A company that runs receptions, exhibitions and street events wants a walking humanoid robot with a woman's face. It should greet visitors as a person would: walk up to them, turn to them, wave, wink, smile and hand over a leaflet or a small gift. Visitors stand within arm's reach, so its build must be that of an adult. It works without a tether on level, dry floors and paving, steered by an operator, and is charged overnight.

It will sometimes stand on one foot, and will do so for long enough that heat matters. It will also fall now and then. The battery must then stay where it is, and a safety line from a gantry must be able to catch the robot. When somebody presses stop, on the robot or on the operator's radio, the drives must lose power, yet the robot must not fold up onto the visitor before it. Two technicians must be able to change the battery with hand tools.

| Target or limit | Value |
|---|---|
| Number a year | 20 |
| Standing height | 1,700 mm ± 50 |
| Width over the shoulders, arms hanging | at most 480 mm |
| Mass, ready to walk | at most 55 kg |
| Supply on board | 48 V nominal |
| Payload in each hand, arm held straight out | 0.5 kg |
| One-foot stance | continuous, either foot |
| Knee bend | at least 90° |
| Waist turn, head turn | at least ±40°, ±50° |
| Arms | raised forward to overhead |
| Stop pressed to drive power off | at most 1 s, legs hold the stance |
| Pull of the safety line in a catch | 2.6 kN, upward |
| Work between charges | 1 hour, mixed standing and walking |
| Full charge | within 8 hours |

# The design

**What the legs must hold**

I start from the mass, because every leg torque follows from it. I plan for 45 kg, of which I estimate 13 kg for each leg. On one foot, the standing hip carries 19 kg of upper body 114 mm away and the other leg 228 mm away: (19 × 0.114 + 13 × 0.228) × 9.81 = 50 N m. With some sway I take 55 N m, held continuously.

The knee is worst in a squat. With a 284 mm thigh, a 478 mm shank and a right angle between them, the knee stands 244 mm off the line from hip to ankle. About 32 kg rests on two knees: 32 × 9.81 × 0.244 / 2 = 38 N m. Bent to 110°, the distance grows to 274 mm and the torque to 43 N m.

A 66 mm planetary actuator with its own driver gives 24 N m, too little for either joint. So I build my own joint module, 102 mm across: a 0.75 N m frameless motor, a size 25 strain wave reducer and a crossed roller output bearing. At 80 to 1 and 75% efficiency it gives 45 N m rated and 126 N m peak. That serves waist, hip pitch, hip yaw and knee, but not the hip roll, which gets 120 to 1 and 67 N m. Its driver is limited to the same 126 N m peak, so every output sees one load: two 5 mm dowels on a 42 mm circle carry 3 kN each, or 153 MPa in shear. Nine modules a robot makes 180 a year, and inside, the two kinds differ only in the reducer and the driver's setting.

**Where the hip drives go**

Three hip axes through one point would be easiest to control. But a roll drive at the height of the pitch axis must start behind the pitch module's 51 mm radius and a 10 mm flange. With its plugs it would end about 170 mm behind the hip, where the thigh swings back. I put the roll drives 115 mm higher, at the back of the pelvis, where they end 138 mm behind the axis. The price is that the hip moves sideways as the leg rolls, by 57 mm at 30°. The yaw drive sits inside the thigh. At hip pitch and knee a fork holds the module on both sides, with a thin ball bearing opposite the output.

**Ankles without heavy feet**

With the weight 80 mm ahead of the ankle and 20 mm aside, one foot asks 35 N m in pitch and 9 N m in roll. One 24 N m actuator on each axis fails in pitch. Two that share both axes do not: each bears half the pitch torque and 0.72 of the roll torque, 17.6 + 6.4 = 24 N m, with nothing to spare. So two actuators sit one above the other in the shank. They turn 65 mm cranks, and rods of 228 and 142 mm between ball centres reach the heel. A steel cross in ball bearings carries the weight. The foot is 252 mm long: an 8 mm plate with two ribs, on 10 mm of rubber.

**Arms, hands and face**

An arm of about 1.8 kg, with its centre some 0.23 m out and 0.5 kg held at 0.6 m, asks (1.8 × 0.23 + 0.5 × 0.6) × 9.81 = 7 N m. Bought hollow actuators do this: 12 N m at shoulder pitch, 8 N m at shoulder roll, arm twist and elbow, 1.2 N m at wrist and neck. In the hand, one servo closes four fingers on a common shaft and another swings the thumb across the palm. Half a kilogram 40 mm from the knuckles asks 0.2 N m of a servo rated 0.25 N m.

Each eye, each upper eyelid and each corner of the mouth has its own micro servo, since a wink needs lids that move apart. The skin is 3 mm silicone. It has to stretch, so it is moulded and not printed.

**A cage that carries, shells that come off**

Shells that bear load would save some mass, but then every repair would open the structure. I carry the trunk on a cage of milled 7075-T6 plates, 152 mm over its sides. The shoulder axes stand 350 mm apart, and the shoulder caps end 214 mm from the middle.

The battery slides in from behind onto the cage base. If the robot topples, the pack drops about 1.1 m; stopped within 30 mm, that is 37 g. The 3.4 kg pack then pushes a cross bar with 1.2 kN. On an 18 × 6 mm section this makes about 250 MPa, which 7075-T6 bears.

The cage's top plate runs out through the left side as an arm for an M8 lifting eye. Its root is 24 mm wide and 10 thick, 24 mm from the eye: 2,600 × 24 / 400 = 156 MPa. The roof of its slot in the cage side, 9 mm high and 6 thick over a 44 mm gap, takes 3.1 kN by leverage and sees about 300 MPa, which is still below the yield of 7075-T6.

**Making twenty a year**

The plates and brackets are milled, the module's round parts turned and drilled. Rotor shafts and ankle crosses are alloy steel. At 20 sets a year, moulds for several dozen different shells are not worth making, so these are printed in PA12 powder with walls of mostly 2.5 mm, filled and painted. This also allows undercuts, inner bosses and the folds of a long glove on the forearm.

**Wires and the stop**

Each leg is one chain of supply and CAN pair from drive to drive, with AWG16 supply wires behind a 15 A fuse. Loops at hip and knee are tied on both sides of the joint. The shoulder's wires run along its axis: 135° each way over 185 mm is 730° a metre. At the shoulder roll, 50° each way over 55 mm is 910, and the chosen CAN cable bears 1,280.

The stop button and the radio stop each open two switches in series. The computer sees a stop at once and has 0.6 s to set both feet down; then the 48 V to the drives is cut. Spring-applied brakes hold waist, hips, knees and ankles: 96 N m at the hip roll, 64 at the other modules.

**Putting it together**

The modules are built aside. First come pelvis, legs and feet. The cage grows from its base and left side, plate by plate, and the right side closes it. Then come the head's mechanism, the shells of trunk and legs, the arms with their shells, and last the face and the wig. Wires go in as each section is finished. To change the battery, four screws free the small of the back and four more the rear bar.

**Check against the brief**

- Number a year: met; nothing here needs larger batches.
- Height: met, 1,701 mm with the knees slightly bent and 1,712 mm straight.
- Shoulder width: met without arm brakes, 428 mm with the arms straight down, and about 450 mm with them 8° out, where the hands clear the thighs. The brakes may add 15 mm a side, which would use up the 480 mm allowed.
- Mass: met on an estimate of 45 kg; to be weighed.
- Supply: met, 48 V.
- Payload: the drives hold it, with 7 of 8 N m used at the shoulder roll before brakes are added; the grip on an upright handle, which rests on friction, is to be tested.
- One-foot stance: the hip has margin, 55 of 67 N m. The harder-worked ankle drive is exactly at its rating with an estimated 45 kg, and arm brakes will add to that, so the controller must keep the robot's weight less than 80 mm ahead of the ankle; how much less has to be worked out from the weighed mass. Heating is to be tested.
- Knee: met, 110°. Waist ±45° and head ±60°: met. Arms to 180° forward: met.
- Stop: missed for the arms, which can sink onto a visitor. For the legs it is 0.6 s by design, and the module brakes exceed the hip and knee torques worked out above; the ankle brakes and the whole sequence are to be tested.
- Safety line: to be tested. The arm bears it at 156 MPa and the roof of its slot at about 300, the eye is rated 300 kg, or 2.9 kN, and the steel shackle in it 330 kg, or 3.2 kN. A snap hook would open faster, but only one rated for a catch will do.
- Walking up, greeting and handing over: each movement has its drive, and the computer a radio link for the operator. Gait and balance on floors and paving, and the grip on a leaflet, are not shown; they must be worked out and then tried.
- One hour: to be tested. The pack holds 48 × 14 = 672 Wh.
- Charge: met, 14 Ah at 3 A is 4.7 hours, plus the taper at the end.
- Battery in a fall: to be tested. Battery change with hand tools: eight screws and three plugs, but the cables to legs and waist hang behind the pack and must be pushed aside; to be tested.

The arms have no brakes and sink after a stop, and a raised one can come down on a visitor. Before release, the four actuators from shoulder to elbow must therefore be bought with holding brakes; what their weight takes from the last 1 N m at the shoulder roll, and their length from the shoulder width and the little room in the arm's shells, has to be worked out. The model printed below still has the arm actuators without brakes.

Some other weak spots stay open. The single eye stands 100 mm to the left, so the robot hangs askew and the line brushes the hair; the buyer has yet to say whether that will do or a second eye is needed. Waist and shoulder pitch are limited by the controller alone; end stops, which would protect their cables if it fails, aren't in the model yet and must be added before release. The legs can touch before hip roll and yaw reach their ends, and the controller must keep them apart. A little beyond 50° forward, the thigh shell meets the hip guard.

design.py (build123d, millimetres) builds the pieces and their assembly, and ends with product, the parts list, where each made piece names the folder of its shop programs. Part 1 of 5:

FILE: design.py
"""Female-faced walking android. It faces -y, and its left side is +x."""
import math
from contextlib import contextmanager
from functools import cache
from types import SimpleNamespace

from build123d import *


# ---------------------------------------------------------------- Skeleton
HIP_X = 114  # centre to each hip roll axis
HIP_DROP = 115  # roll axis down to pitch axis
THIGH, SHANK, ANKLE_HEIGHT = 284, 478, 78
TRUNK_Y, WAIST_RISE = -30, 65  # waist flange, from the middle of the roll axes
SHOULDER_X, SHOULDER_Z = 175, 350  # from the waist flange
UPPER_ARM, FOREARM = 260, 253
NECK_Z = 485  # waist flange to the nodding axis
CRANK, ROD_X = 65, 45  # ankle cranks and heel posts; rods from the middle of the leg
LONG_ROD, SHORT_ROD = 228, 142  # between ball centres

HIP_IN, HIP_FORWARD, KNEE_BEND = 2, 6, 17
ARM_POSE = {"left": dict(back=12, out=15, twist=-3, bend=75, wrist=0), "right": dict(back=13, out=8, twist=5, bend=93, wrist=-5)}

# ---------------------------------------------------------------- Shop sizes
WALL, SEAM = 2.5, 0.5  # printed shells
LEAD_IN = 0.5
PLAY = 0.04  # off the diameter of a spigot
TIGHT = 0.014  # interference of a bearing ring, N7 or k5
SNUG, SLIDING = 0.006, 0.02  # miniature bearings: interference of the one pressed ring, play of the others
DOWEL, BIG_DOWEL = (3, 10), (5, 12)  # ISO 2338 m6 in H7 holes, half in each piece
DOWEL_SLOT = (4, DOWEL[0] + SLIDING)  # in long pieces it takes the second dowel of a pair
DOWEL_ZONE, FOOT_ZONE = 0.015, 0.02  # position of both holes of a pair; in the long foot plate
REAM = 0.1  # what the drill leaves for the reamer
CLEARANCE = {2.2: 2.5, 2.5: 2.9, 2.9: 3.4, 3: 3.4, 4: 4.5, 5: 5.5, 6: 6.6}
COUNTERBORE = {2.2: 5, 2.9: 6.5, 3: 6.5, 4: 8, 5: 10}
PITCH = {2: 0.4, 2.5: 0.45, 3: 0.5, 4: 0.7, 5: 0.8, 6: 1, 8: 1.25}
PILOT = {2.2: 1.7, 2.9: 2.3}  # for thread-forming screws
SUNK_HEAD = 2.24  # countersunk head, in screw diameters
BOSS_D, BOSS_FLOOR = 10, 3  # screw bosses of the shells
CHEST_NEST = Rot(-22, 0, 0)  # slant in the powder bed
TIE_MOUNT = 3  # its height
FAR = 400
CUT, KEEP = Mode.SUBTRACT, Mode.INTERSECT


# ---------------------------------------------------------------- Features
def across(axis, at):
    """The sketch plane square to an axis. Its coordinates are (y, z) for X, (x, z) for Y and (x, y) for Z."""
    return {"X": Plane.YZ.offset(at), "Y": Plane.XZ.offset(-at), "Z": Plane.XY.offset(at)}[axis]


def seat(way, spot, at):
    """A place on that plane, with its z along way ("+X", "-Z", ...)."""
    axis, sign = way[1], 1 if way[0] == "+" else -1
    plane = across(axis, at)
    return Plane(plane.from_local_coords(tuple(spot)), plane.x_dir, [sign * (axis == a) for a in "XYZ"]).location


def polar(radius, count, start=0, centre=(0, 0)):
    turns = [math.radians(start + 360 * k / count) for k in range(count)]
    return [(centre[0] + radius * math.cos(t), centre[1] + radius * math.sin(t)) for t in turns]


def both(*spots):
    """The spots and their mirror images."""
    return [(side * u, v) for u, v in spots for side in (1, -1)]


def symmetric(*half):
    """A whole outline from its right half."""
    return [*half, *((-p[0], *p[1:]) for p in half[::-1] if p[0])]


def oblong(u0, u1, v0, v1, radius=0):
    return [(u0, v0, radius), (u1, v0, radius), (u1, v1, radius), (u0, v1, radius)]


def joined(corners):
    """A face from corners (start, middle, end): arcs, with straight lines between them."""
    edges = []
    for (start, middle, end), (following, _, _) in zip(corners, corners[1:] + corners[:1]):
        if (end - start).length > 1e-5:
            edges.append(Edge.make_three_point_arc(start, middle, end))
        if (following - end).length > 1e-5:
            edges.append(Edge.make_line(end, following))
    return Face(Wire(edges))


def outline(points):
    """A face through corners (u, v) or (u, v, fillet radius)."""
    corners = []
    for before, here, after in zip([points[-1], *points], points, [*points[1:], points[0]]):
        p, radius = Vector(*here[:2]), here[2] if len(here) > 2 else 0
        if not radius:
            corners.append((p, p, p))
            continue
        a, b = (Vector(*before[:2]) - p).normalized(), (Vector(*after[:2]) - p).normalized()
        half = math.radians(a.get_angle(b)) / 2
        back = radius / math.tan(half)
        corners.append((p + a * back, p + (a + b).normalized() * (radius / math.sin(half) - radius), p + b * back))
    return joined(corners)


def lobes(circles):
    """A face wrapped anticlockwise round circles (u, v, radius); a negative radius is a hollow."""
    normals = []
    for a, b in zip(circles, [*circles[1:], circles[0]]):
        normals.append(math.atan2(b[1] - a[1], b[0] - a[0]) - math.acos((a[2] - b[2]) / math.dist(a[:2], b[:2])))
    corners = []
    for (u, v, r), first, last in zip(circles, [normals[-1], *normals], normals):
        sweep = (last - first) % math.tau if r > 0 else -((first - last) % math.tau)
        corners.append(tuple(Vector(u + r * math.cos(first + f * sweep), v + r * math.sin(first + f * sweep)) for f in (0, 0.5, 1)))
    return joined(corners)


def prism(axis, shape, start, end, mode=Mode.ADD):
    """Extrudes an outline along an axis."""
    with BuildSketch(across(axis, start)) as sketch:
        add(shape if isinstance(shape, Face) else outline(shape))
    return extrude(sketch.sketch, abs(end - start), dir=[math.copysign(axis == a, end - start) for a in "XYZ"], mode=mode)


def rounds(axis, spots, diameter, start, end, mode=Mode.ADD):
    """Extrudes circles along an axis."""
    with BuildSketch(across(axis, start)) as sketch:
        with Locations(*spots):
            Circle(diameter / 2)
    return extrude(sketch.sketch, abs(end - start), dir=[math.copysign(axis == a, end - start) for a in "XYZ"], mode=mode)


def turned(profile, mode=Mode.ADD, places=(Location(),)):
    """Revolves corners (r, z) or (r, z, chamfer) about the z of each place."""
    points = []
    for before, here, after in zip([profile[-1], *profile], profile, [*profile[1:], profile[0]]):
        p = Vector(*here[:2])
        points += [p + (Vector(*q[:2]) - p).normalized() * here[2] for q in (before, after)] if len(here) > 2 else [p]
    with BuildSketch(Plane.XZ) as sketch:
        Polygon(*points, align=None)
    solid = revolve(sketch.sketch, Axis.Z, mode=Mode.PRIVATE)
    add([place * solid for place in places], mode=mode)


def drilled(axis, spots, diameter, start, end):
    rounds(axis, spots, diameter, start, end, CUT)


def sunk(axis, spots, start, end, profile):
    """Stepped holes (r, depth) from the face at start toward end."""
    way = ("+" if end > start else "-") + axis
    turned([(0, profile[0][1]), *profile, (0, profile[-1][1])], CUT, [seat(way, spot, start) for spot in spots])


def bored(axis, spots, diameter, start, end):
    """A seat with a lead-in."""
    r = diameter / 2
    sunk(axis, spots, start, end, [(r + LEAD_IN, 0), (r, LEAD_IN), (r, abs(end - start))])


def tapped(axis, spots, size, start, end):
    """Blind threads, drilled two pitches deeper."""
    depth, core = abs(end - start), (size - PITCH[size]) / 2
    sunk(axis, spots, start, end, [(size / 2, 0), (size / 2, depth), (core, depth), (core, depth + 2 * PITCH[size])])


def dowel_holes(axis, spots, diameter, start, end, blind=False):
    """Reamed, with a lead-in; under a blind one the drill goes a little deeper."""
    r, depth = diameter / 2, abs(end - start)
    sunk(axis, spots, start, end, [(r + 0.3, 0), (r, 0.3), (r, depth), *[(r - REAM / 2, depth), (r - REAM / 2, depth + 1)] * blind])


def dowel_slot(axis, spot, start, end, turn=0):
    """It points at the hole of the other dowel."""
    with BuildSketch(across(axis, (start + end) / 2)) as sketch:
        with Locations(spot):
            SlotOverall(*DOWEL_SLOT, rotation=turn)
    extrude(sketch.sketch, abs(end - start) / 2, both=True, mode=CUT)


def countersunk(axis, spots, size, start, end):
    head, r = SUNK_HEAD * size / 2, CLEARANCE[size] / 2
    sunk(axis, spots, start, end, [(head, 0), (r, head - r), (r, abs(end - start))])


def counterbored(axis, spots, size, start, floor, end):
    head, r = COUNTERBORE[size] / 2, CLEARANCE[size] / 2
    sunk(axis, spots, start, end, [(head, 0), (head, abs(floor - start)), (r, abs(floor - start)), (r, abs(end - start))])


def mirrored(part, plane=Plane.YZ):
    return part.mirror(plane)


def nested(part, turn):
    """A large shell, built on the slant at which it fits the powder bed."""
    with BuildPart() as bed:
        add(part.solid().transform_shape(Matrix(turn.wrapped.Transformation())))
    return bed.part


CENTRE = [(0, 0)]


# ---------------------------------------------------------------- Sculpted bodies
def row_at(rows, z):
    """The row at height z, on curves that pass through the given rows without overshoot."""
    rates = [[(v - u) / (b[0] - a[0]) for u, v in zip(a, b)] for a, b in zip(rows, rows[1:])]
    slopes = [rates[0], *([2 * p * q / (p + q) if p * q > 0 else 0 for p, q in zip(a, b)] for a, b in zip(rates, rates[1:])), rates[-1]]
    k = max([0, *(i for i in range(len(rows) - 1) if rows[i][0] <= z)])
    h = rows[k + 1][0] - rows[k][0]
    t = (z - rows[k][0]) / h
    return [(1 + 2 * t) * (1 - t) ** 2 * a + t * (1 - t) ** 2 * h * p + t * t * (3 - 2 * t) * b + t * t * (t - 1) * h * q
            for a, b, p, q in zip(rows[k], rows[k + 1], slopes[k], slopes[k + 1])]


def inset(rows, wall, shut=""):
    """The rows of the room behind a wall. It stops short of a shut "top" or "bottom" and runs past an open end."""
    inner = []
    for k, row in enumerate(rows):
        a, b = rows[max(k - 1, 0)], rows[min(k + 1, len(rows) - 1)]
        steep = [min(math.hypot(1, (b[i] - a[i]) / (b[0] - a[0])), 2.2) for i in range(5)]
        inner.append([row[0], *(row[i] + wall * steep[i] * (1 if i % 2 else -1) for i in range(1, 5)), row[5]])
    inner[0][0] += wall if "bottom" in shut else -0.4 * abs(wall)
    inner[-1][0] -= wall if "top" in shut else -0.4 * abs(wall)
    return inner


def rim(row, turn):
    """The point of a row's outline at an angle from its back."""
    z, x0, x1, y0, y1, fullness = row
    u, v = -math.sin(turn), math.cos(turn)
    size = (abs(u) ** fullness + abs(v) ** fullness) ** (1 / fullness)
    return Vector((x0 + x1) / 2 + (x1 - x0) / 2 * u / size, (y0 + y1) / 2 + (y1 - y0) / 2 * v / size, z)


def heights(rows, count):
    """Heights at even steps along the body's side."""
    fine = [row_at(rows, rows[0][0] + (rows[-1][0] - rows[0][0]) * k / 600) for k in range(601)]
    run = [0]
    for a, b in zip(fine, fine[1:]):
        run.append(run[-1] + math.hypot(b[0] - a[0], max(abs(v - u) for u, v in zip(a[1:5], b[1:5]))))
    return [fine[min(range(601), key=lambda i: abs(run[i] - run[-1] * k / (count - 1)))][0] for k in range(count)]


@cache
def sculpt(rows, wall=0, shut="", relief=None, sections=18, points=28, creased=False):
    """A smooth solid lofted along z through rows (z, x0, x1, y0, y1, fullness); fullness 2 is an ellipse.
    relief raises the surface; a creased one has a fold at each of its points."""
    rows, wires = inset(rows, wall, shut), []
    for z in heights(rows, sections):
        row, turns = row_at(rows, z), [math.tau * k / points for k in range(points)]
        ring = [rim(row, t) + Vector(-math.sin(t), math.cos(t)) * (relief(t, z) if relief else 0) for t in turns]
        wires.append(Wire.make_polygon(ring) if creased else Wire([Edge.make_spline(ring, periodic=True, parameters=list(range(points + 1)))]))
    return Solid.make_loft(wires)


def centred(*rows):
    """Rows from (z, half width, front, back, fullness)."""
    return tuple((z, -half, half, front, back, fullness) for z, half, front, back, fullness in rows)


def side_bosses(spots, face):
    """Leaves bosses standing in a shell's room, from the frame's face at x = face out to the wall."""
    rounds("X", spots, BOSS_D, face, math.copysign(FAR, face), CUT)


def side_screw_holes(spots, face, floor=BOSS_FLOOR):
    counterbored("X", spots, 3, math.copysign(FAR, face), face + math.copysign(floor, face), face)


# ---------------------------------------------------------------- Joint module, along z from its output face
MODULE_D, MOTOR_D, MODULE_MIDDLE = 102, 80, 45
MOUNT_Z, MOUNT_R, MOUNT_T = 58, 47, 10  # the face and screws by which a link's ring holds it
TIE_HOLES = polar(MOUNT_R, 4)
MOUNT_HOLES = polar(MOUNT_R, 4, 30) + polar(MOUNT_R, 4, 60)
OUTPUT_HOLES, PILOT_D, FLANGE_D = polar(21, 6), 16, 58
OUTPUT_DOWELS = polar(21, 2, 90)  # they clock the link and carry its peak torque at 153 MPa
ROLLER_Z, ROLLER = 5, (50, 80, 13)  # crossed roller bearing: bore, outside, width
NIP = 0.2  # its outer ring stands proud of the housing, so that the cap clamps it
HUB_Z, INNER_NIP = 15.5, 0.02  # the clamp disc's spigot is faced to suit the inner ring's width, which it nips before it seats on the hub
CAP_Z, CAP_HOLES, SEAL_D = 0.8, polar(45.5, 6), 66
CLAMP_Z, CUP_Z, CUP_BOSS, CUP_BORE, CUP_HOLES = 18, 19.5, 5.3, 20, polar(15, 8, 22.5)  # strain wave set, size 25
SPLINE_Z, SPLINE_W, SPLINE_D, SPLINE_HOLES = 41.3, 10, 85, polar(37.5, 12, 15)
RATIO, ROLL_RATIO = 80, 120  # the hip roll holds 55 N m while the robot stands on that foot
ENCODER_ROD, ROD_HOLE = (3, CLAMP_Z - 4, 79.5), 3.1  # diameter, from, to
ENCODER_MAGNET, MAGNET_SLEEVE = 1, (4, 3.5)  # height; diameter and length of the tube that centres it on the rod
ROD_BUSH_Z, ROD_BUSH, SHAFT_BORE = 73.5, (4.5, 3), 4.2  # the bush in the rotor that guides the rod's free end
RING_SEAT_Z, RING_SEAT_D = 78.2, 7  # shoulder for the rotor's encoder ring
ENCODER_RING, ROTOR_SENSOR = (13, 3), (0, 8.5)  # diameter and height; the chip beside its rim sees 51 mT, and 2 mT of the output's magnet
SPLIT_Z, REGISTER_R, GLAND_Z = 54, 43.8, (50.7, 51.5)  # between the two housings; room for O-ring 85 x 1
REGISTER_PLAY = 0.1  # the wave generator centres the motor within it before the screws are tightened
FRONT_BEARING_Z, FRONT_BEARING = 58, (12, 21, 5)  # 6801
REAR_BEARING_Z, REAR_BEARING = 72, (8, 16, 5)  # 688; its outer ring floats
WASHER_ROOM, WASHER_FREE, WASHER_T = 1, 1.4, 0.15  # the wave washer behind it preloads both bearings
STACK_Z, STACK, STATOR_D, ROTOR_BORE = 62, 10, 70, 42
WAVE_BORE, KEY_W, KEY_L, KEY_Z, KEY_FLOOR = 11, 4, 10, 49, 3.1  # DIN 6885 key
BRAKE_Z, SHIELD_Z = 68, 77.5
BRAKE_D, BRAKE_SQUARE, BRAKE_DISC_Z, BRAKE_GAP = 38, 11, (69.6, 70.8), 0.1  # the disc floats on the shaft's square, so the brake keeps its own air gap
DRIVER_Z, DRIVER_D, BOARD_T, DRIVER_HOLES = 82, 65, 1.6, polar(21.5, 3, 90)
PHASE_PADS, BRAKE_PADS, THERMISTOR_PADS = [(x, -26) for x in (-3.2, 0, 3.2)], [(4.6, 12.8), (4.6, 15.2)], [(x, 26.7) for x in (-1.1, 1.1)]
MOTOR_LEADS, BRAKE_LEADS, THERMISTOR_LEADS = (0, -30.6), (0, 14), (0, 30.6)  # where they rise through end shield and board
DRIVER_SOCKETS = both((9, 0))  # XT30 (2+2); their tails stand outside the encoder ring and are clipped to 1
TIE_POST_Z = 110  # where a moving cable is tied behind its plug
COVER_RIM_Z, COVER_HOLES = 85.5, polar(37.6, 4, 45)
SUPPORT_Z, SUPPORT_BEARING = 90, (40, 52, 7)
COVER_TOP, COVER_MOUTH = SUPPORT_Z - 0.8, SUPPORT_Z + SUPPORT_BEARING[2]
SUPPORT_SEAT, END_FLOAT = SUPPORT_BEARING[1] + PLAY, 0.3  # the outer ring is set in retaining compound; the inner one slides
PLUG_BACK_Z, PLUG_EXIT_Z = DRIVER_Z + BOARD_T + 20, 100.5  # of a mated XT30; where the cable leaves an angled one
PLUG_CAP_R, PLUG_CAP_SCREWS, CABLE_GRIP = 29, polar(24.5, 2, 90), (20.1, 6)  # guard of a hip roll's plugs; radius from which it grips their cables, and its bore

# ---------------------------------------------------------------- Bought actuators, along z from the output face
ANKLE = SimpleNamespace(name="Ankle", d=66, length=58, proud=4, flange=42, bore=10, notch=(18, 40, 11), socket=53, pins=polar(16.5, 2, 90), pin=4,
                        case_holes=polar(29, 8, 22.5), out_holes=polar(15.5, 6), out_screw=4, plug="XT30 2+2")
LARGE = SimpleNamespace(name="Large", d=56, length=54, proud=4, flange=36, bore=10, notch=(13, 6, 20), socket=19, pins=polar(14.5, 2, 90), pin=3,
                        case_holes=polar(24.5, 6), out_holes=polar(13, 6), out_screw=4, plug="Micro-Fit 2x2")
MEDIUM = SimpleNamespace(name="Medium", d=48, length=43, proud=3, flange=30, bore=10, notch=(12, 8, 16), socket=17, pins=polar(11.5, 2, 90), pin=3,
                         case_holes=polar(20, 4, 45), out_holes=polar(11.5, 4, 45), out_screw=3, plug="JST XH 4")
SMALL = SimpleNamespace(name="Small", d=36, length=35, proud=3, flange=25, bore=8, notch=(7.5, 7, 14), socket=12, pins=polar(9.5, 2, 90), pin=3,
                        case_holes=polar(15, 4, 45), out_holes=polar(9.5, 4, 45), out_screw=3, plug="JST XH 4")
ACTUATOR_PIN = 4  # height of the two drive pins on each output, which centre and clock its link
ACTUATOR_THREAD = 8  # depth of their tapped holes

# ---------------------------------------------------------------- Pelvis, from the middle of the roll axes
ROLL_Y = 30  # output faces of the roll modules
PELVIS_Y = ROLL_Y + MOUNT_Z
DRUM_D, DRUM_HOLES = 120, polar(55.5, 4, 45)
WAIST_FACE, WAIST_HALF, WAIST_TOP = WAIST_RISE - MOUNT_Z, 53, 45
WAIST_HOLES = [(x, z) for x in (-42, 0, 42) for z in (5, 37)]
SHIELD_HOLES, PELVIS_COVER_HOLES = both((40, -76)), both((47, 8))
SHELF_T = 11  # what holds the pelvis shield
IMU_Y, IMU_HOLE_X = 53, 22
WAIST_FEED_X, PELVIS_TIE_Z = -12, 48.5  # the waist's cable passes beside the middle screws
PELVIS_TIES = [(x, PELVIS_TIE_Z) for x in (28, -28, WAIST_FEED_X + 5, WAIST_FEED_X - 5)]
PELVIS_SHIELD = centred((-114, 100, -88, 20, 2.6), (-75, 128, -102, 30, 2.8), (-30, 149, -106, 36, 3.2), (10, 152, -100, 36, 3.4), (44, 146, -94, 30, 3.4))
PELVIS_SHIELD_EDGE = symmetric((0, -122, 44), (75, -62, 100), (143, -18, 22), (140, 24, 10), (124, 42, 10), (60, 13, 120))
SHIELD_BEVEL = (18, 5)  # wide, high
PELVIS_COVER = centred((WAIST_FACE, 104, -90, 50, 2.2), (28, 90, -90, 44, 2.1), (42, 72, -90, 36, 2), (62, 62, -88, 30, 2))

# ---------------------------------------------------------------- Thigh, from the hip pitch axis; left leg
RING_X = MODULE_MIDDLE - MOUNT_Z  # face of the ring that holds a pitch or knee module
RING_R, CHEEK_T, CHEEK_HALF, CHEEK_WINDOW = 54, 8, 27, (37, 65)
ROLL_FLANGE_HALF, ROLL_FLANGE_Z, RING_ROOT = 31, 56, 7  # the hip bracket's flange, and the fillets by which its ring runs into it
HIP_RING_T = 13  # thicker than the other rings, as the hip roll bends it at every step
CHEEK_X = MODULE_MIDDLE + CHEEK_T
LAP_X, LAP_HALF, LAP = 48, 17, (72, 100)  # the tongues that the cheeks sit on
LAP_HOLES = both((10, 79), (10, 93))
YAW_Z = LAP[1] - THIGH  # output face of the yaw module
GUARD_Y, GUARD_TOP, COWL_X = -6, 84, 39
GUARD_HOLES = [(GUARD_Y - 13, 61), (GUARD_Y + 13, 61)]
THIGH_ROWS = centred((-205, 58, -76, 58, 2.4), (-150, 61, -87, 61, 2.55), (-100, 64, -93, 65, 2.7), (-50, 67, -94, 70, 2.7), (0, 68, -92, 74, 2.7), (50, 66, -87, 72, 2.7))
THIGH_EDGE = [(-120, -183), (-56, -183, 60), (-8, -167, 45), (28, -182, 30), (100, -183), (100, -16), (68, -16, 5), (56, 25, 3), (47, 25, 3),
              (44, -58, 42), (-50, -58, 48), (-52, 44, 8), (-120, 38)]
THIGH_TABS = [oblong(x - 2, x + 2, -190, -180, 1) for x in (-25, 25)]  # under the front of the hem
THIGH_INNER_EDGE = [(-90, -34), (-56, -12, 30), (-22, 46), (-22, 70), (-90, 70)]
THIGH_SEAM = ((20, 40), (-52, -230))
THIGH_SCREWS = {"front": [(-22, -76), (-42, -152)], "back": [(0, -76), (-20, -152)]}  # into the cheek; into the seam plate
THIGH_FLOOR = 4  # under the screws in the cheek, which end 1 short of the yaw ring behind it
SEAM_PLATE_X, SEAM_PLATE_T = 52, 3

# ---------------------------------------------------------------- Shank, from the knee axis; foot, from the ankle
SHANK_HALF, SHANK_FLOOR, SHANK_END = 23, 3, 45 - SHANK
ANKLE_DRIVES = {1: LONG_ROD - SHANK, -1: SHORT_ROD - SHANK}  # the upper one faces out, the lower one in
ANKLE_BOSS = ANKLE.d / 2 + 3.5
ANKLE_BEARING, LUG_T, CROSS = (10, 26, 8), 9, 14  # 6000
ANKLE_SEAT = ANKLE_BEARING[1] - 0.02  # N7
ANKLE_CHEEK_HOLES = both((9, 54), (9, 72))
CRANK_T, POST_T, BALL_STUD, ROD_SHORT_BY = 10, 10, 11, 22
ROD_D, BALL_R, ROD_END, LOCK_NUT = 8, 7.5, 36, 4  # M8 ball joints: ball, length from its centre; ISO 4035 nut
SHIN_ROWS = centred((-450, 36, -54, 34, 2.6), (-408, 37, -49, 36, 2.8), (-345, 40, -54, 38, 2.8), (-275, 44, -63, 40, 2.6), (-205, 50, -76, 46, 2.5),
                    (-135, 61, -88, 62, 2.5), (-70, 63, -95, 60, 2.4), (0, 63, -98, 54, 2.3), (40, 59, -91, 50, 2.3), (66, 52, -76, 44, 2.3))
SHIN_EDGE = [(-120, -460), (-44, -444, 14), (-20, -418, 10), (-12, -205, 100), (0, -184), (0, -66), (-12, -70, 8), (-44, -24, 60), (-52, 46, 24), (-76, 63), (-120, 63)]
SHIN_JOINT_Z, SHIN_LAP = -215, 15  # two prints, bonded and filled before painting
SHIN_RIB = oblong(-FAR, -22.5, -382, -378)  # passes a kick on to the frame
CALF_EDGE = [(SEAM, -186), (14, -199, 20), (90, -174), (90, -66), (50, -64, 10), (31, -44, 4), (SEAM, -66)]
CRANK_UP, CALF_RELIEF = 60, 30  # the upper crank with the foot fully pointed and rolled; the room round its rod end in the calf's hem
SHIN_SCREWS, CALF_SCREWS = [(-20, -90), (-20, -165)], [(20, -90), (20, -165)]
SHIN_FRONT_SCREWS, SHANK_EDGE = both((14, -195)), 24  # into the frame's edge
KNEE_PAD = symmetric((13, -34, 10), (20, -12, 30), (20, 22, 6), (14, 28, 4), (13, 48, 5))
FOOT_TOP, FOOT_T = -60, 8
FOOT_EDGE = symmetric((36, -176, 24), (45, -105, 200), (40, 76, 12))
LUG_HOLES, RIB_X, RIB_T, RIB_HOLES, POST_HOLES = (-18, 0, 18), 24, 8, (-45, -140), (-21, 0)
LUG_DOWELS, RIB_DOWELS, HEEL_DOWELS = (-9, 9), (-37, -131), both((15, -10))

# ---------------------------------------------------------------- Trunk, from the waist flange
CAGE_HALF, CAGE_T, BASE_T, TOP_Z, TOP_T = 70, 6, 16, 382, 10
CAGE_X = CAGE_HALF + CAGE_T
BASE_HALF, SIDE_HALF = 56, 60  # front to back
TRAY_Y, TRAY_Z, BACK_Y, BACK_Z = -14, (150, 315), 72, (262, 348)
BASE_SCREWS, TOP_SCREWS = [(y, BASE_T / 2) for y in (-40, 0, 40)], both((27, TOP_Z + TOP_T / 2))
TRAY_SCREWS, BACK_SCREWS = [(TRAY_Y + CAGE_T / 2, z) for z in (190, 300)], [(BACK_Y + CAGE_T / 2, z) for z in (282, 338)]
BASE_DOWELS = both((20, BASE_T / 2))
TRAY_DOWELS, BACK_DOWELS = [(TRAY_Y + CAGE_T / 2, z) for z in (172, 285)], [(BACK_Y + CAGE_T / 2, z) for z in (294, 326)]
BATTERY_HALF, BATTERY_END, BATTERY_TOP, BATTERY_PLAY = 60, 52, 165, 0.3  # the pack slides in from behind, on the base and through a gate in the tray
BAR_Y, BAR_Z, BAR_H = SIDE_HALF - CAGE_T, 74, 18  # a bar across each end shuts it in: 245 MPa in a fall of 37 g
BAR_SCREWS, BAR_PAD = both(*((CAGE_HALF + CAGE_T / 2, BAR_Z + z) for z in (-4.5, 4.5))), 3  # the foam is squeezed to 2
DOOR_Z, DOOR_SCREWS = 172, both(*((CAGE_HALF + CAGE_T / 2, z) for z in (120, 160)))  # battery door
COMPUTER_Z, COMPUTER_HOLES = 246, both((37.5, -37.5), (37.5, 37.5))  # VESA 75
POWER_Z, POWER_SIZE, POWER_HOLES, STANDOFF = 244, (124, 120), both((57, -55), (57, 19), (57, 55)) + [(0, -55), (0, 19)], 8
POWER_SOCKETS = {"battery": ("J1", 0, -26), "left leg": ("J2", -34, -47), "right leg": ("J3", 34, -47), "waist": ("J4", 10, -47), "left arm": ("J5", -50, 4),
                 "right arm": ("J6", 50, 4), "neck": ("J7", -12, 17), "computer": ("J8", 13, 19), "buses": ("J9", 35, 18), "fan": ("J10", -45, 18),
                 "left light": ("J11", -56, -30), "right light": ("J12", 56, -30), "stop button": ("J13", -32, 17), "radio": ("J14", 32, 4)}
FAN_AT, FAN_HOLES, STOP_AT, RADIO_AT = (44, 310), both((16, -16), (16, 16)), (0, 314), (-44, 310)
PANEL_D, PANEL_PARTS = 12, {"Power button": (-12.5, 283), "Charge socket": (12.5, 283)}
POD_HALF, POD_Z, POD_Y, POD_T, POD_SCREWS = 26, (264, 339), 110, 4, [(0, 269), *both((16, 334))]  # brings the controls out through the back shell
RADIO_HOLES = [(0, -26), (0, 26)]
EYE_BOLT_X, EYE_BOLT, EYE_RING_Z = 100, 8, 20
SHACKLE_PIN, SHACKLE_EARS = 6, (4.6, 9.9)  # diameter; inner and outer face of each ear, from the middle
ANCHOR_X, ANCHOR_Y, ANCHOR_T = -48, (-22, -10), 8  # the left arm's wires are held on the right of the trunk, so that 185 of them share the shoulder's twist
TOP_BAR_Y = -25  # the bar beside the cage top's windows
ANCHOR_SCREWS = [(ANCHOR_X + x, TOP_BAR_Y) for x in (0, 14)]
LIFT_HALF = 12  # the cage top's arm, which carries the eye and passes through the cage side: 156 MPa when it catches 2.6 kN
TRUNK_ROWS = centred((-26, 86, -76, 92, 3), (20, 102, -85, 104, 3.2), (60, 117, -86, 110, 3.1), (110, 113, -84, 102, 3.1), (160, 109, -86, 98, 3.1),
                     (200, 110, -99, 100, 3), (235, 112, -117, 104, 2.95), (275, 116, -126, 108, 2.95), (320, 120, -114, 106, 3),
                     (355, 122, -93, 97, 3), (382, 121, -68, 76, 3), (398, 113, -46, 54, 3), (407, 92, -28, 34, 3))
TRUNK_HEM = [(-60, -40), (-74, 14), (-30, 54, 80), (15, 76, 50), (60, 72, 40), (130, 26), (130, -40)]
BELLY_HEM = [*symmetric((0, -34, 130), (87, 14), (140, 14), (140, 420))]
FLANK_EDGE = [(-75, -5), (-72, 120, 300), (-72, 275, 130), (-24, 332), (24, 332), (64, 280, 100), (74, -5)]
FLANK_SCREWS = [(y, z) for y in (-18, 38) for z in (152, 212)]
LIGHT_EDGE = [(-68, 62, 1.5), (-68.5, 180, 450), (-53, 244, 1.5), (-49, 243, 1.5), (-64.5, 179.5, 446), (-64, 62, 1.5)]
LIGHT_SOCKET = (89, -63, 185)
CHEST_SCREWS, BACK_SHELL_SCREWS = [(-52, 90), (-52, 235)], [(52, 196), (50, 255)]  # under the flanks
SHOULDER_OPENING, NECK_OPENING = 74, 70
NECK_FRILL = centred((372, 80, -94, 92, 1.9), (394, 86, -84, 84, 2), (414, 78, -66, 70, 2), (425, 58, -52, 54, 2), (430, 47, -45, 45, 2))
NECK_BAND = centred((418, 53, -50, 50, 2), (432, 52.5, -50, 50, 2), (439, 50, -48, 48, 2), (447, 52, -50, 50, 2), (455, 50, -48, 48, 2), (468, 52, -50, 50, 2))

# ---------------------------------------------------------------- Arm, from the shoulder
YOKE_T, ROLL_FACE, LINK_T = 6, 20, 4
BUSH_D, YOKE_WAYS = 10, [(0, 0), (-28, 0)]  # bushed holes for the cables
YOKE_TIE = (-17.5, 4.5)  # between them the wires are tied through two holes
YOKE_REACH = SHOULDER_X - CAGE_X - LARGE.length
TWIST_TOP, FOOT_PAD = -58, 8
TWIST_Z = TWIST_TOP - MEDIUM.length
ARM_SEAM_Z, ARM_SEAM_X = -121, -12
ELBOW_X = 23  # output face of the elbow actuator
ELBOW_BACK = ELBOW_X - MEDIUM.length
SHOULDER_SCREWS, UPPER_ARM_SCREWS = both((14, TWIST_TOP + FOOT_PAD / 2)), [(0, -140), (0, -205)]
SHOULDER_FOOT, ARM_PILOT = 24, 9
CROWN_SEAM_Z, CUFF_SCREW = -8, (-28.5, -202)  # seam round the shoulder's crown; screw across the seam above the elbow
SPAR_X, FOREARM_SCREWS, HAND_BOARD_Z = 10, [(0, -62), (0, -170)], -120
SHOULDER_ROWS = ((ARM_SEAM_Z, -33, 33, -34, 34, 3), (-70, -33, 35, -36, 36, 3.2), (-25, -33, 37, -39, 39, 3.2), (5, -33, 36, -39, 39, 3.2),
                 (22, -29, 31, -36, 36, 3.2), (32, -22, 23, -28, 28, 3), (37, -12, 12, -17, 17, 2.6))
SHOULDER_GAP = [(-60, -26), (-24, -19, 10), (-12, 10, 12), (17, 14, 4), (30, 50), (-60, 50)]
SHOULDER_CAP = [(5, 50), (8, -28, 80), (21, -72, 20), (45, -77), (45, 50)]
CAP_PEGS, CAP_PEG_D, CAP_PEG_X = [(0, -15), (0, -54)], 8, 32  # they locate the cap, and end in magnets
CAP_MAGNET = (5, 2)  # each pair pulls 5 N
UPPER_ARM_ROWS = centred((-250, 33, -35, 35, 3), (-190, 33, -35, 35, 3), (ARM_SEAM_Z - 1, 33, -34, 34, 3))
UPPER_ARM_EDGE = [(-50, -200), (-16, -226, 20), (-4, -238, 20), (50, -242), (50, -100), (-50, -100)]
FOREARM_ROWS = centred((0.5 - FOREARM, 22, -23, 23, 2.2), (-205, 25, -25, 25, 2.3), (-140, 29, -28, 28, 2.3), (-70, 34, -33, 33, 2.4), (-18, 34, -31, 31, 2.6))
FOREARM_EDGE = [(-50, -300), (50, -300), (50, -20), (0, -27, 20), (-18, -36, 20), (-50, -62)]

# ---------------------------------------------------------------- Hand, from the wrist flange; left hand, thumb toward -y
PALM_ROWS = centred((-99, 15, -41, 41, 3.6), (-72, 17, -42, 42, 3.4), (-45, 18, -37, 37, 3), (-20, 19, -26, 26, 2.4), (-0.5, 22, -23, 23, 2.2))
KNUCKLE_Z, FINGER_W, HAND_T = -108, 16, 8
KNUCKLE_D, KNUCKLE_BORE, KNUCKLE_HALF = 6, 6.1, 41  # the shaft slides by hand through the reamed lugs and fingers
KNUCKLE_LUG, LUG_ROOT_Z = (35.3, 41.5), -94  # the lugs run up the edges of the palm: 7 MPa when the arm pushes the fingers sideways
HUB_SCREW, HUB_HOLE, HUB_SEAT = (2.5, 10), 2.6, 5.3  # a screw across hub and shaft keys and places each finger
FINGERS_CLOSE, THUMB_CLOSES, FINGER_LEVER_AT = 90, 90, 45  # degrees; the lever swings evenly about square to its link
FINGERS = {"index": (-27, 72, -9), "middle": (-10.5, 80, -2), "ring": (8.6, 75, 5), "little": (27, 60, 14)}  # place, length, splay
LEVER, LINK, LINK_W, LINK_EYE, LINK_GAP = 9, 40, 2.5, 3.05, 0.3  # servo cranks and their links
LINK_PIN, PIN_TAIL, PIN_SEAT = 3, 1.95, 2  # the tail is bonded into its seat, in a metal horn with retaining compound
FINGER_PIN, FINGER_PIN_DEPTH = (LINK_PIN, 14), 5.8  # shut in between two levers, one on each side of the link: 4 MPa when the servo stalls
FINGER_LEVERS = {"middle": 1, "ring": -1}  # the side of its hub on which each stands
THUMB_AT, PALM_SCREWS, SERVO_PADS = (-26, -42), [(14, -30), (-20, -91)], [(-20, -71), (21, -66)]
THUMB_ROOT, THUMB_LUG, THUMB_PIN = (-9, 4), (4.5, 9), (4, 12)  # from THUMB_AT along the forearm, about which the thumb swings across the palm
GRASP_AT = (-31, -10, -86)  # middle of the handle that palm, fingers and thumb close round

# ---------------------------------------------------------------- Head, from the nodding axis
HEAD_ROWS = centred((-34, 14, -72, -30, 2), (-27, 29, -81, 12, 1.85), (-20, 38, -85, 31, 1.8), (-10, 48, -87, 46, 1.8), (5, 57, -90, 60, 1.95), (25, 65, -92, 76, 2.3),
                    (48, 69, -92, 84, 2.65), (70, 71, -91, 88, 2.7), (95, 72, -94, 90, 2.5), (125, 68, -87, 84, 2.3), (155, 55, -67, 66, 2.1),
                    (175, 37, -43, 42, 2), (184, 20, -24, 22, 2))
EYE_X, EYE_Y, EYE_Z, EYE_R, IRIS_D = 32, -68, 67, 15, 14
EYE_FLAT = -13.4  # where the eyeball sits on its servo
MOUTH_Z, MOUTH_HALF = 2, 18
NOSE = ((17, 0, 7), (21, 3, 7), (25, 11, 7), (30, 16, 7.5), (37, 14, 7), (50, 7.5, 6.5), (66, 2, 7), (84, 0, 9))  # z, height, half width
SKIN, SKIN_EDGE_Y, SKIN_TOP = 3, -16, 122
SKIN_PEGS, PEG_D = [(22, 102, -89.6), (5, 15, -88.8)], 4  # x, z, and y in the skin
SMILE_LUG, SMILE_ROOM = (-83.8, -78), (10, 36, 16)  # the cord's lug behind each corner of the mouth, along y; the skull's notch round it: x, x, z
JAW_EDGE = [(-FAR, -60), (-44, -60), (-44, -33), (SKIN_EDGE_Y, -22), (SKIN_EDGE_Y, SKIN_TOP), (-FAR, SKIN_TOP)]
WIG_ROWS = centred((-27, 58, -30, 66, 2.2), (-12, 76, -48, 88, 2.2), (15, 95, -68, 108, 2.2), (55, 106, -91, 120, 2.2), (95, 103, -105, 117, 2.15),
                   (125, 96, -104, 105, 2.1), (155, 85, -93, 86, 2.1), (180, 65, -70, 64, 2), (198, 40, -42, 37, 2), (207, 12, -14, 10, 2))
FRINGE = [(52, 70), (45, 84), (42, 78), (34, 96), (32, 80), (23, 108), (21, 83), (13, 118), (5, 118), (4, 83), (-1, 110), (-6, 81), (-10, 102), (-15, 80),
          (-19, 96), (-25, 79), (-30, 92), (-36, 78), (-42, 86), (-52, 70)]
TILT_X, CARRIER_T, STEM_T, DECK_Z = 16, 4, 10, 45
CARRIER_X = SMALL.length - TILT_X
SMILE_AT, SKULL_SCREWS, SKULL_LUG_X = (-34, 22), [(-7, 48), (7, 48)], 46
HEAD_BOARD_AT = (0, 30, 54)
SERVO_BOARD, SERVO_BOARD_HOLES, SPACER = (76, 28), both((26, 0)), 4
SERVO_BUS_X, SERVO_SOCKETS = 33.8, [(9.2 * (k - 2.5), -10.5) for k in range(6)]
SERVO = SimpleNamespace(ends=(-16.7, 6.1), half=6.1, ears=(-21.5, 10.9), holes=[(-19.2, 0), (8.6, 0)], ear=2.5, down=15.9, up=6.8, collar=10.8, top=13.8, spline=4.8)
SERVO_ROOM = 0.25  # round a servo in its printed pocket
SPLINE_BORE = SERVO.spline - 0.09  # reamed; the spline cuts its own teeth
HORN_TOP, HORN_SCREW = SERVO.top + 1, (2, 4)
LID_HUB, LID_BORE = (0.3, 3.3), 2.05  # each lid straddles a lug of the carrier: its second hub, from the middle of the face


# ================================================================ Shells
def shield_crown(turn, z):
    """The shield's face stands proud of a bevel along its lower edges."""
    (x0, z0, _), (x1, z1, _) = PELVIS_SHIELD_EDGE[1:3]
    x = math.hypot(rim(row_at(PELVIS_SHIELD, z), turn).X, 20)
    inside = ((x1 - x0) * (z - z0) - (z1 - z0) * (x - x0)) / math.hypot(x1 - x0, z1 - z0)
    return SHIELD_BEVEL[1] * min(1, max(0, inside / SHIELD_BEVEL[0]))


def make_pelvis_shield():
    under = WAIST_FACE - MOUNT_T
    with BuildPart() as room:
        add(sculpt(PELVIS_SHIELD, WALL, relief=shield_crown, sections=26, points=96))
        prism("Z", symmetric((30, -88, 6), (32, -70, 3), (50, -70, 3), (60, -130)), under - SHELF_T, under, CUT)  # shelf under the waist bracket
    with BuildPart() as shield:
        add(sculpt(PELVIS_SHIELD, relief=shield_crown, sections=26, points=96))
        add(room.part, mode=CUT)
        prism("Y", PELVIS_SHIELD_EDGE, -FAR, -57, KEEP)
        drilled("Z", SHIELD_HOLES, CLEARANCE[4], under - SHELF_T, under)
    return shield.part


def make_pelvis_cover():
    with BuildPart() as room:
        add(sculpt(PELVIS_COVER, WALL))
        for x, y in PELVIS_COVER_HOLES:  # feet
            prism("Z", oblong(x - math.copysign(4, x), 3 * x, y - 4, y + 8), 0, WAIST_FACE + 12, CUT)
    with BuildPart() as cover:
        add(sculpt(PELVIS_COVER))
        add(room.part, mode=CUT)
        prism("Z", oblong(-FAR, FAR, -FAR, 14), 0, FAR, KEEP)
        prism("Y", symmetric((7, 13, 1), (2, 40, 1)), -FAR, 0, CUT)  # slit in the middle
        drilled("Z", PELVIS_COVER_HOLES, PILOT[2.9], 0, WAIST_FACE + 10.5)
    return cover.part


def make_hip_drum():
    """Black sleeve over a hip roll module, in the module's coordinates."""
    r, bore = DRUM_D / 2, MODULE_D / 2 + 0.4
    with BuildPart() as drum:
        turned([(bore, CAP_Z), (r - 4, CAP_Z), (r, 7), (r, 33), (r - 1, 34), (r, 35), (r, MOUNT_Z), (bore, MOUNT_Z), (bore, 44), (r - 3, 38), (r - 3, 9), (bore, 4)])
        for y in (-5, 3):  # bridge for a cable tie
            prism("X", oblong(y, y + 2, 25, 30), 0, r, CUT)
        drilled("Z", DRUM_HOLES, PILOT[2.9], MOUNT_Z, MOUNT_Z - 11)
    return drum.part


@cache
def make_left_hip_cowl():
    """Black hood over a hip pitch module."""
    top, side = GUARD_TOP - BOSS_FLOOR, COWL_X
    with BuildPart() as room:
        prism("X", [(-55, -20), (15, -20), (15, top - 8), (-27, top - 8, 20), (-55, 40, 50)], RING_X, side - 4)
        rounds("X", GUARD_HOLES, BOSS_D - 2, RING_X, side, CUT)
    with BuildPart() as cowl:
        prism("X", [(-58, -10), (18, -10), (18, top), (-28, top, 20), (-58, 44, 50)], RING_X, side)
        prism("Y", [(side - 10, top), (side, top - 10), (side, top)], -FAR, FAR, CUT)
        add(room.part, mode=CUT)
        drilled("X", CENTRE, MODULE_D + 1, RING_X, side)
        drilled("X", GUARD_HOLES, PILOT[2.9], RING_X, side)
    return cowl.part


def make_right_hip_cowl():
    return mirrored(make_left_hip_cowl())


def make_hip_guard():
    """White cover on the cowl's edge, which carries the leg's plug."""
    top, side, half = GUARD_TOP - BOSS_FLOOR, COWL_X + BOSS_FLOOR, (GUARD_HOLES[1][0] - GUARD_HOLES[0][0]) / 2
    with BuildPart() as guard:
        prism("Y", [(2, GUARD_TOP), (side - 11, GUARD_TOP, 6), (side, top - 8, 6), (side, 54), (COWL_X, 54), (COWL_X, top - 10), (COWL_X - 10, top), (2, top)], -21, 21)
        prism("Z", oblong(side - 16, side + 6, -4, 4, 1.5), top, GUARD_TOP)  # tongue to which the hip loop is tied
        drilled("X", both((half, GUARD_HOLES[0][1])), CLEARANCE[3], COWL_X, side)
    return guard.part


@cache
def thigh_shell(half):
    upper, lower = THIGH_SCREWS[half]
    way = -1 if half == "front" else 1
    (y0, z0), (y1, z1) = THIGH_SEAM
    with BuildPart() as room:
        add(sculpt(THIGH_ROWS, WALL))
        for side in (1, -1):
            side_bosses([upper], side * CHEEK_X)
            side_bosses([lower], side * SEAM_PLATE_X)
    with BuildPart() as shell:
        add(sculpt(THIGH_ROWS))
        add(room.part, mode=CUT)
        with BuildPart(mode=KEEP):
            prism("X", THIGH_EDGE, -FAR, FAR)
            for tab in THIGH_TABS:
                prism("Y", tab, -100, -60)
        prism("Y", THIGH_INNER_EDGE, -FAR, FAR, CUT)
        prism("X", [(y0 + way * SEAM / 2, z0), (y1 + way * SEAM / 2, z1), (way * FAR, z1), (way * FAR, FAR)], -FAR, FAR, KEEP)
        for side in (1, -1):
            side_screw_holes([upper], side * CHEEK_X, THIGH_FLOOR)
            side_screw_holes([lower], side * SEAM_PLATE_X)
    return shell.part


def make_left_thigh_front():
    return thigh_shell("front")


def make_left_thigh_back():
    return thigh_shell("back")


def make_right_thigh_front():
    return mirrored(thigh_shell("front"))


def make_right_thigh_back():
    return mirrored(thigh_shell("back"))


def shank_shell(edge, screws):
    with BuildPart() as room:
        add(sculpt(SHIN_ROWS, WALL))
        for side in (1, -1):
            side_bosses(screws, side * SHANK_HALF)
        prism("X", SHIN_RIB, -12, 12, CUT)
        rounds("Y", SHIN_FRONT_SCREWS, BOSS_D, -SHANK_EDGE, -FAR, CUT)
    with BuildPart() as shell:
        add(sculpt(SHIN_ROWS))
        add(room.part, mode=CUT)
        prism("X", edge, -FAR, FAR, KEEP)
        for side in (1, -1):
            side_screw_holes(screws, side * SHANK_HALF)
        counterbored("Y", SHIN_FRONT_SCREWS, 3, -FAR, -SHANK_EDGE - BOSS_FLOOR, -SHANK_EDGE)
    return shell.part


def shin_above_joint(play):
    """All that lies above the half lap between the shin's two prints."""
    with BuildPart() as above:
        add(sculpt(SHIN_ROWS, WALL / 2 - play))
        prism("Z", oblong(-FAR, FAR, -FAR, FAR), SHIN_JOINT_Z - SHIN_LAP, SHIN_JOINT_Z, KEEP)
        prism("Z", oblong(-FAR, FAR, -FAR, FAR), SHIN_JOINT_Z, FAR)
    return above.part


def make_shin_shell():
    with BuildPart() as shell:
        add(shank_shell(SHIN_EDGE, SHIN_SCREWS))
        add(shin_above_joint(0), mode=KEEP)
    return shell.part


def make_lower_shin_shell():
    with BuildPart() as shell:
        add(shank_shell(SHIN_EDGE, SHIN_SCREWS))
        add(shin_above_joint(0.15), mode=CUT)
    return shell.part


def make_calf_shell():
    with BuildPart() as shell:
        add(shank_shell(CALF_EDGE, CALF_SCREWS))
        drilled("X", polar(CRANK, 1, CRANK_UP, (0, ANKLE_DRIVES[1])), CALF_RELIEF, -FAR, FAR)
    return shell.part


def make_knee_pad():
    with BuildPart() as pad:
        add(sculpt(SHIN_ROWS, -2))
        prism("Y", KNEE_PAD, -FAR, 0, KEEP)
        add(sculpt(SHIN_ROWS, -0.05), mode=CUT)
    return pad.part


@cache
def trunk_skin():
    """The whole skin of the trunk, with its hem, the openings for arms and neck, and what holds it on the cage."""
    tabs = [outline([(y - way * 6, z - 7), (y - way * 6, z + 7), (way * 140, z + 22), (way * 140, z - 22)][::way])
            for way, spots in ((-1, CHEST_SCREWS), (1, BACK_SHELL_SCREWS)) for y, z in spots]
    with BuildPart() as mounts:
        for side in (1, -1):
            for tab in tabs:
                prism("X", tab, side * CAGE_X, side * (CAGE_X + BOSS_FLOOR))
            rounds("X", FLANK_SCREWS, BOSS_D, side * CAGE_X, side * FAR)
    with BuildPart() as room:
        add(sculpt(TRUNK_ROWS, WALL, "top", sections=30))
        add(mounts.part, mode=CUT)
    with BuildPart() as skin:
        add(sculpt(TRUNK_ROWS, sections=30))
        add(room.part, mode=CUT)
        with BuildPart(mode=KEEP):
            prism("Y", BELLY_HEM, -FAR, FAR)
            prism("X", TRUNK_HEM, -FAR, FAR, CUT)
            drilled("X", [(0, SHOULDER_Z)], SHOULDER_OPENING, -FAR, FAR)
            drilled("Z", CENTRE, NECK_OPENING, TOP_Z, NECK_Z)
    return skin.part

@cache
def chest_and_back():
    inner = CAGE_X + BOSS_FLOOR
    with BuildPart() as shell:
        add(trunk_skin())
        with BuildPart(mode=CUT):
            for side in (1, -1):
                prism("X", Face(outline(FLANK_EDGE).outer_wire().offset_2d(SEAM, Kind.INTERSECTION)), side * (inner + 1), side * FAR)
            rounds("X", FLANK_SCREWS, BOSS_D + 2, -inner - 2, inner + 2)
            rounds("X", CHEST_SCREWS + BACK_SHELL_SCREWS, CLEARANCE[3], -inner, inner)
            prism("Z", oblong(EYE_BOLT_X - 16, FAR, -15, 15, 6), TOP_Z, NECK_Z)  # notch for the lifting eye
    return shell.part


@cache
def trunk_half(way):
    with BuildPart() as shell:
        add(chest_and_back())
        prism("Z", oblong(-FAR, FAR, way * SEAM / 2, way * FAR), -FAR, NECK_Z, KEEP)
    return shell.part


def make_chest_shell():
    return nested(trunk_half(-1), CHEST_NEST)


def pod_outline(grown=0):
    return oblong(-POD_HALF - grown, POD_HALF + grown, POD_Z[0] - grown, POD_Z[1] + grown, 8 + grown)


def make_back_shell():
    with BuildPart() as shell:
        add(trunk_half(1))
        prism("Z", oblong(-FAR, FAR, -FAR, FAR), -FAR, DOOR_Z + SEAM, CUT)
        prism("Y", pod_outline(SEAM), BACK_Y, FAR, CUT)
        with BuildSketch(across("Y", BACK_Y)):  # vents
            with Locations(*both(FAN_AT)):
                with GridLocations(0, 8, 1, 5):
                    SlotOverall(28, 4)
        extrude(amount=-FAR, mode=CUT)
    return shell.part


def make_battery_door():
    """The small of the back comes off by four screws, and the bar behind the pack by four"""
    with BuildPart() as bosses:
        rounds("Y", DOOR_SCREWS, BOSS_D, SIDE_HALF, FAR)
        add(sculpt(TRUNK_ROWS, WALL / 2, sections=30), mode=KEEP)
    with BuildPart() as door:
        add(trunk_half(1))
        prism("Z", oblong(-FAR, FAR, -FAR, FAR), -FAR, DOOR_Z, KEEP)
        add(bosses.part)
        counterbored("Y", DOOR_SCREWS, 3, FAR, SIDE_HALF + BOSS_FLOOR, SIDE_HALF)
    return door.part


def make_control_pod():
    foot = BACK_Y + CAGE_T
    with BuildPart() as pod:
        prism("Y", pod_outline(), foot, POD_Y)
        chamfer(pod.edges().group_by(Axis.Y)[-1], 1)
        prism("Y", pod_outline(-WALL), foot, POD_Y - POD_T, CUT)
        rounds("Y", POD_SCREWS, BOSS_D - 2, foot, foot + 12)
        drilled("Y", POD_SCREWS, PILOT[2.9], foot, foot + 12)
        drilled("Y", [STOP_AT], 16.5, POD_Y - POD_T, POD_Y)
        drilled("Y", PANEL_PARTS.values(), PANEL_D + 0.5, POD_Y - POD_T, POD_Y)
    return pod.part


@cache
def make_left_flank():
    with BuildPart() as flank:
        add(trunk_skin())
        with BuildPart(mode=KEEP):
            prism("X", FLANK_EDGE, CAGE_X + BOSS_FLOOR + 1 + SEAM, FAR)
            rounds("X", FLANK_SCREWS, BOSS_D + 2, CAGE_HALF, FAR)
        prism("X", LIGHT_EDGE, CAGE_X, FAR, CUT)
        side_screw_holes(FLANK_SCREWS, CAGE_X)
    return flank.part


def make_right_flank():
    return mirrored(make_left_flank())


@cache
def make_left_light_strip():
    with BuildPart() as strip:
        add(sculpt(TRUNK_ROWS, sections=30))
        prism("X", LIGHT_EDGE, CAGE_X + BOSS_FLOOR + 1 + SEAM, FAR, KEEP)
        add(sculpt(TRUNK_ROWS, 2 * WALL, sections=30), mode=CUT)
    return strip.part


def make_right_light_strip():
    return mirrored(make_left_light_strip())


def arm_half(rows, shut, side, seam, screws, face, relief=None, blind=0):
    """The outer (side 1) or inner half of an arm's shell, with bosses down to x = face. blind: depth of the pilots for the other half's screws."""
    with BuildPart() as room:
        add(sculpt(rows, WALL, shut))
        rounds("X", screws, BOSS_D, face, side * FAR, CUT)
    with BuildPart() as shell:
        add(sculpt(rows, relief=relief, sections=44) if relief else sculpt(rows))
        add(room.part, mode=CUT)
        prism("Z", oblong(seam + side * 0.15, side * FAR, -FAR, FAR), -FAR, FAR, KEEP)
        if side * (face - seam) < 0:
            rounds("X", screws, BOSS_D, face, seam + side)
        if blind:
            drilled("X", screws, PILOT[2.9], face, face + blind)
        else:
            counterbored("X", screws, 3, side * FAR, face + side * BOSS_FLOOR, face)
    return shell.part


def shoulder_shell(side):
    with BuildPart() as seam:
        prism("Z", oblong(-FAR, 20, -FAR, FAR), CROWN_SEAM_Z, CROWN_SEAM_Z + 0.8)
        add(sculpt(SHOULDER_ROWS, 0.7, "top"), mode=CUT)
    with BuildPart() as shell:
        add(arm_half(SHOULDER_ROWS, "top", side, ARM_SEAM_X, SHOULDER_SCREWS, side * SHOULDER_FOOT))
        add(seam.part, mode=CUT)
        prism("Y", SHOULDER_GAP, -FAR, FAR, CUT)
    return shell.part


def make_outer_shoulder_shell():
    d, floor = CAP_MAGNET[0], CAP_PEG_X - CAP_MAGNET[1]
    with BuildPart() as bosses:
        rounds("X", CAP_PEGS, CAP_PEG_D + 4, floor - 1.5, FAR)
        add(sculpt(SHOULDER_ROWS, WALL / 2, "top"), mode=KEEP)
    with BuildPart() as shell:
        add(shoulder_shell(1))
        add(bosses.part)
        drilled("X", CAP_PEGS, CAP_PEG_D + 0.5, CAP_PEG_X, FAR)
        drilled("X", CAP_PEGS, d + 0.2, floor, CAP_PEG_X)
    return shell.part


def make_inner_shoulder_shell():
    return shoulder_shell(-1)


def make_shoulder_cap():
    """Hides the screws of the outer shoulder shell, and pulls off by hand."""
    d, high = CAP_MAGNET
    with BuildPart() as room:
        add(sculpt(SHOULDER_ROWS, -0.3, "top"))
        rounds("X", CAP_PEGS, CAP_PEG_D, CAP_PEG_X, FAR, CUT)
    with BuildPart() as cap:
        add(sculpt(SHOULDER_ROWS, -1.8, "top"))
        prism("Y", SHOULDER_CAP, -FAR, FAR, KEEP)
        add(room.part, mode=CUT)
        prism("Y", SHOULDER_GAP, -FAR, FAR, CUT)
        drilled("X", CAP_PEGS, d + 0.2, CAP_PEG_X, CAP_PEG_X + high)
    return cap.part


@cache
def upper_arm_shell(side):
    with BuildPart() as shell:
        add(arm_half(UPPER_ARM_ROWS, "", side, ARM_SEAM_X, UPPER_ARM_SCREWS, ELBOW_BACK - YOKE_T * (side < 0), blind=ARM_PILOT * (side > 0)))
        prism("X", UPPER_ARM_EDGE, -FAR, FAR, KEEP)
        rounds("X", [CUFF_SCREW], BOSS_D - 2, ARM_SEAM_X, ARM_SEAM_X + (ARM_PILOT if side > 0 else -BOSS_FLOOR))
        if side > 0:
            drilled("X", [CUFF_SCREW], PILOT[2.2], ARM_SEAM_X, ARM_SEAM_X + ARM_PILOT)
        else:
            counterbored("X", [CUFF_SCREW], 2.2, -FAR, ARM_SEAM_X - BOSS_FLOOR, ARM_SEAM_X)
    return shell.part


def make_left_outer_arm_shell():
    return upper_arm_shell(1)


def make_left_inner_arm_shell():
    return upper_arm_shell(-1)


def make_right_outer_arm_shell():
    return mirrored(upper_arm_shell(1), Plane.XZ)


def make_right_inner_arm_shell():
    return mirrored(upper_arm_shell(-1), Plane.XZ)


def wrinkles(turn, z):
    """The long glove's folds above the wrist are part of the forearm's shell"""
    return 2.4 * math.exp(-((z + 195) / 50) ** 2) * (0.5 + 0.5 * math.sin(z / 4.5 + 4 * math.cos(turn + z / 150 + 1.2) + math.sin(3 * turn)))


@cache
def forearm_shell(side):
    with BuildPart() as shell:
        add(arm_half(FOREARM_ROWS, "", side, -2, FOREARM_SCREWS, SPAR_X + YOKE_T * (side > 0), wrinkles, blind=ARM_PILOT * (side > 0)))
        prism("X", FOREARM_EDGE, -FAR, FAR, KEEP)
    return shell.part


def make_left_outer_forearm():
    return forearm_shell(1)


def make_left_inner_forearm():
    return forearm_shell(-1)


def make_right_outer_forearm():
    return mirrored(forearm_shell(1), Plane.XZ)


def make_right_inner_forearm():
    return mirrored(forearm_shell(-1), Plane.XZ)


@cache
def hand_shell(side):
    y, z = THUMB_AT
    with BuildPart() as swing:  # room for the thumb's root
        turned([(0, 12), (22, 12), (22, -22), (12, THUMB_ROOT[0] - 1), (0, THUMB_ROOT[0] - 1)], places=[Pos(0, y, z)])
        prism("Z", oblong(-FAR, 10, -FAR, y + 10), -FAR, FAR, KEEP)
    with BuildPart() as pads:  # they shut the servos into the frame
        rounds("X", SERVO_PADS, BOSS_D, SERVO.half, FAR)
        add(sculpt(PALM_ROWS, WALL / 2), mode=KEEP)
    with BuildPart() as shell:
        add(arm_half(PALM_ROWS, "", side, -1, PALM_SCREWS, side * HAND_T / 2, blind=ARM_PILOT * (side > 0)))
        add(swing.part, mode=CUT)
        knuckle_lugs(SEAM, CUT)
        if side > 0:
            add(pads.part)
    return shell.part


def make_left_hand_back():
    return hand_shell(1)


def make_left_palm():
    return hand_shell(-1)


def make_right_hand_back():
    return mirrored(hand_shell(1), Plane.XZ)


def make_right_palm():
    return mirrored(hand_shell(-1), Plane.XZ)


def digit(length, radius, curl, splay):
    """A finger along -z with two knuckles, curled toward the palm and splayed sideways."""
    rows = []
    for along, size in ((1, 0.25), (0.98, 0.55), (0.92, 0.76), (0.74, 0.86), (0.62, 0.86), (0.46, 1), (0.3, 0.96), (0.16, 1), (0.03, 0.8)):
        x, y, r = -curl * along ** 2, max(along - 0.16, 0) * length * math.tan(math.radians(splay)), radius * size
        rows.append((-along * length, x - 1.08 * r, x + 1.08 * r, y - r, y + r, 2.3))
    return sculpt(tuple(rows), points=12)


FINGER_LEVER_TIP = polar(LEVER, 1, FINGER_LEVER_AT)[0]


def finger_lever(room=0):
    return lobes([(0, 0, 6 + room), (*FINGER_LEVER_TIP, 3.5 + room)])


def knuckle_lugs(room=0, mode=Mode.ADD):
    inner, outer = KNUCKLE_LUG
    for side in (1, -1):
        prism("Y", lobes([(0, z, KNUCKLE_D + room) for z in (KNUCKLE_Z, LUG_ROOT_Z)]), side * inner, side * (outer + 4 * room), mode)


@cache
def finger(name):
    """About its knuckle; middle and ring finger have the levers by which all four close."""
    _, length, splay = FINGERS[name]
    with BuildPart() as part:
        rounds("Y", CENTRE, FINGER_W - 2, -FINGER_W / 2, FINGER_W / 2)
        add(digit(length, FINGER_W / 2 - 0.3, length / 4, splay))
        if side := FINGER_LEVERS.get(name):
            prism("Y", finger_lever(), 0, side * FINGER_W / 2)
            drilled("Y", [FINGER_LEVER_TIP], LINK_EYE, side * FINGER_W / 2, side * (FINGER_W / 2 - FINGER_PIN_DEPTH))
        drilled("Y", CENTRE, KNUCKLE_BORE, -FINGER_W, FINGER_W)
        drilled("X", CENTRE, HUB_HOLE, -HUB_SEAT, HUB_SEAT)
        drilled("X", CENTRE, 5.5, -FINGER_W, -HUB_SEAT)
    return part.part


def make_left_index_finger():
    return finger("index")


def make_right_index_finger():
    return mirrored(finger("index"), Plane.XZ)


def make_left_middle_finger():
    return finger("middle")


def make_right_middle_finger():
    return mirrored(finger("middle"), Plane.XZ)


def make_left_ring_finger():
    return finger("ring")


def make_right_ring_finger():
    return mirrored(finger("ring"), Plane.XZ)


def make_left_little_finger():
    return finger("little")


def make_right_little_finger():
    return mirrored(finger("little"), Plane.XZ)
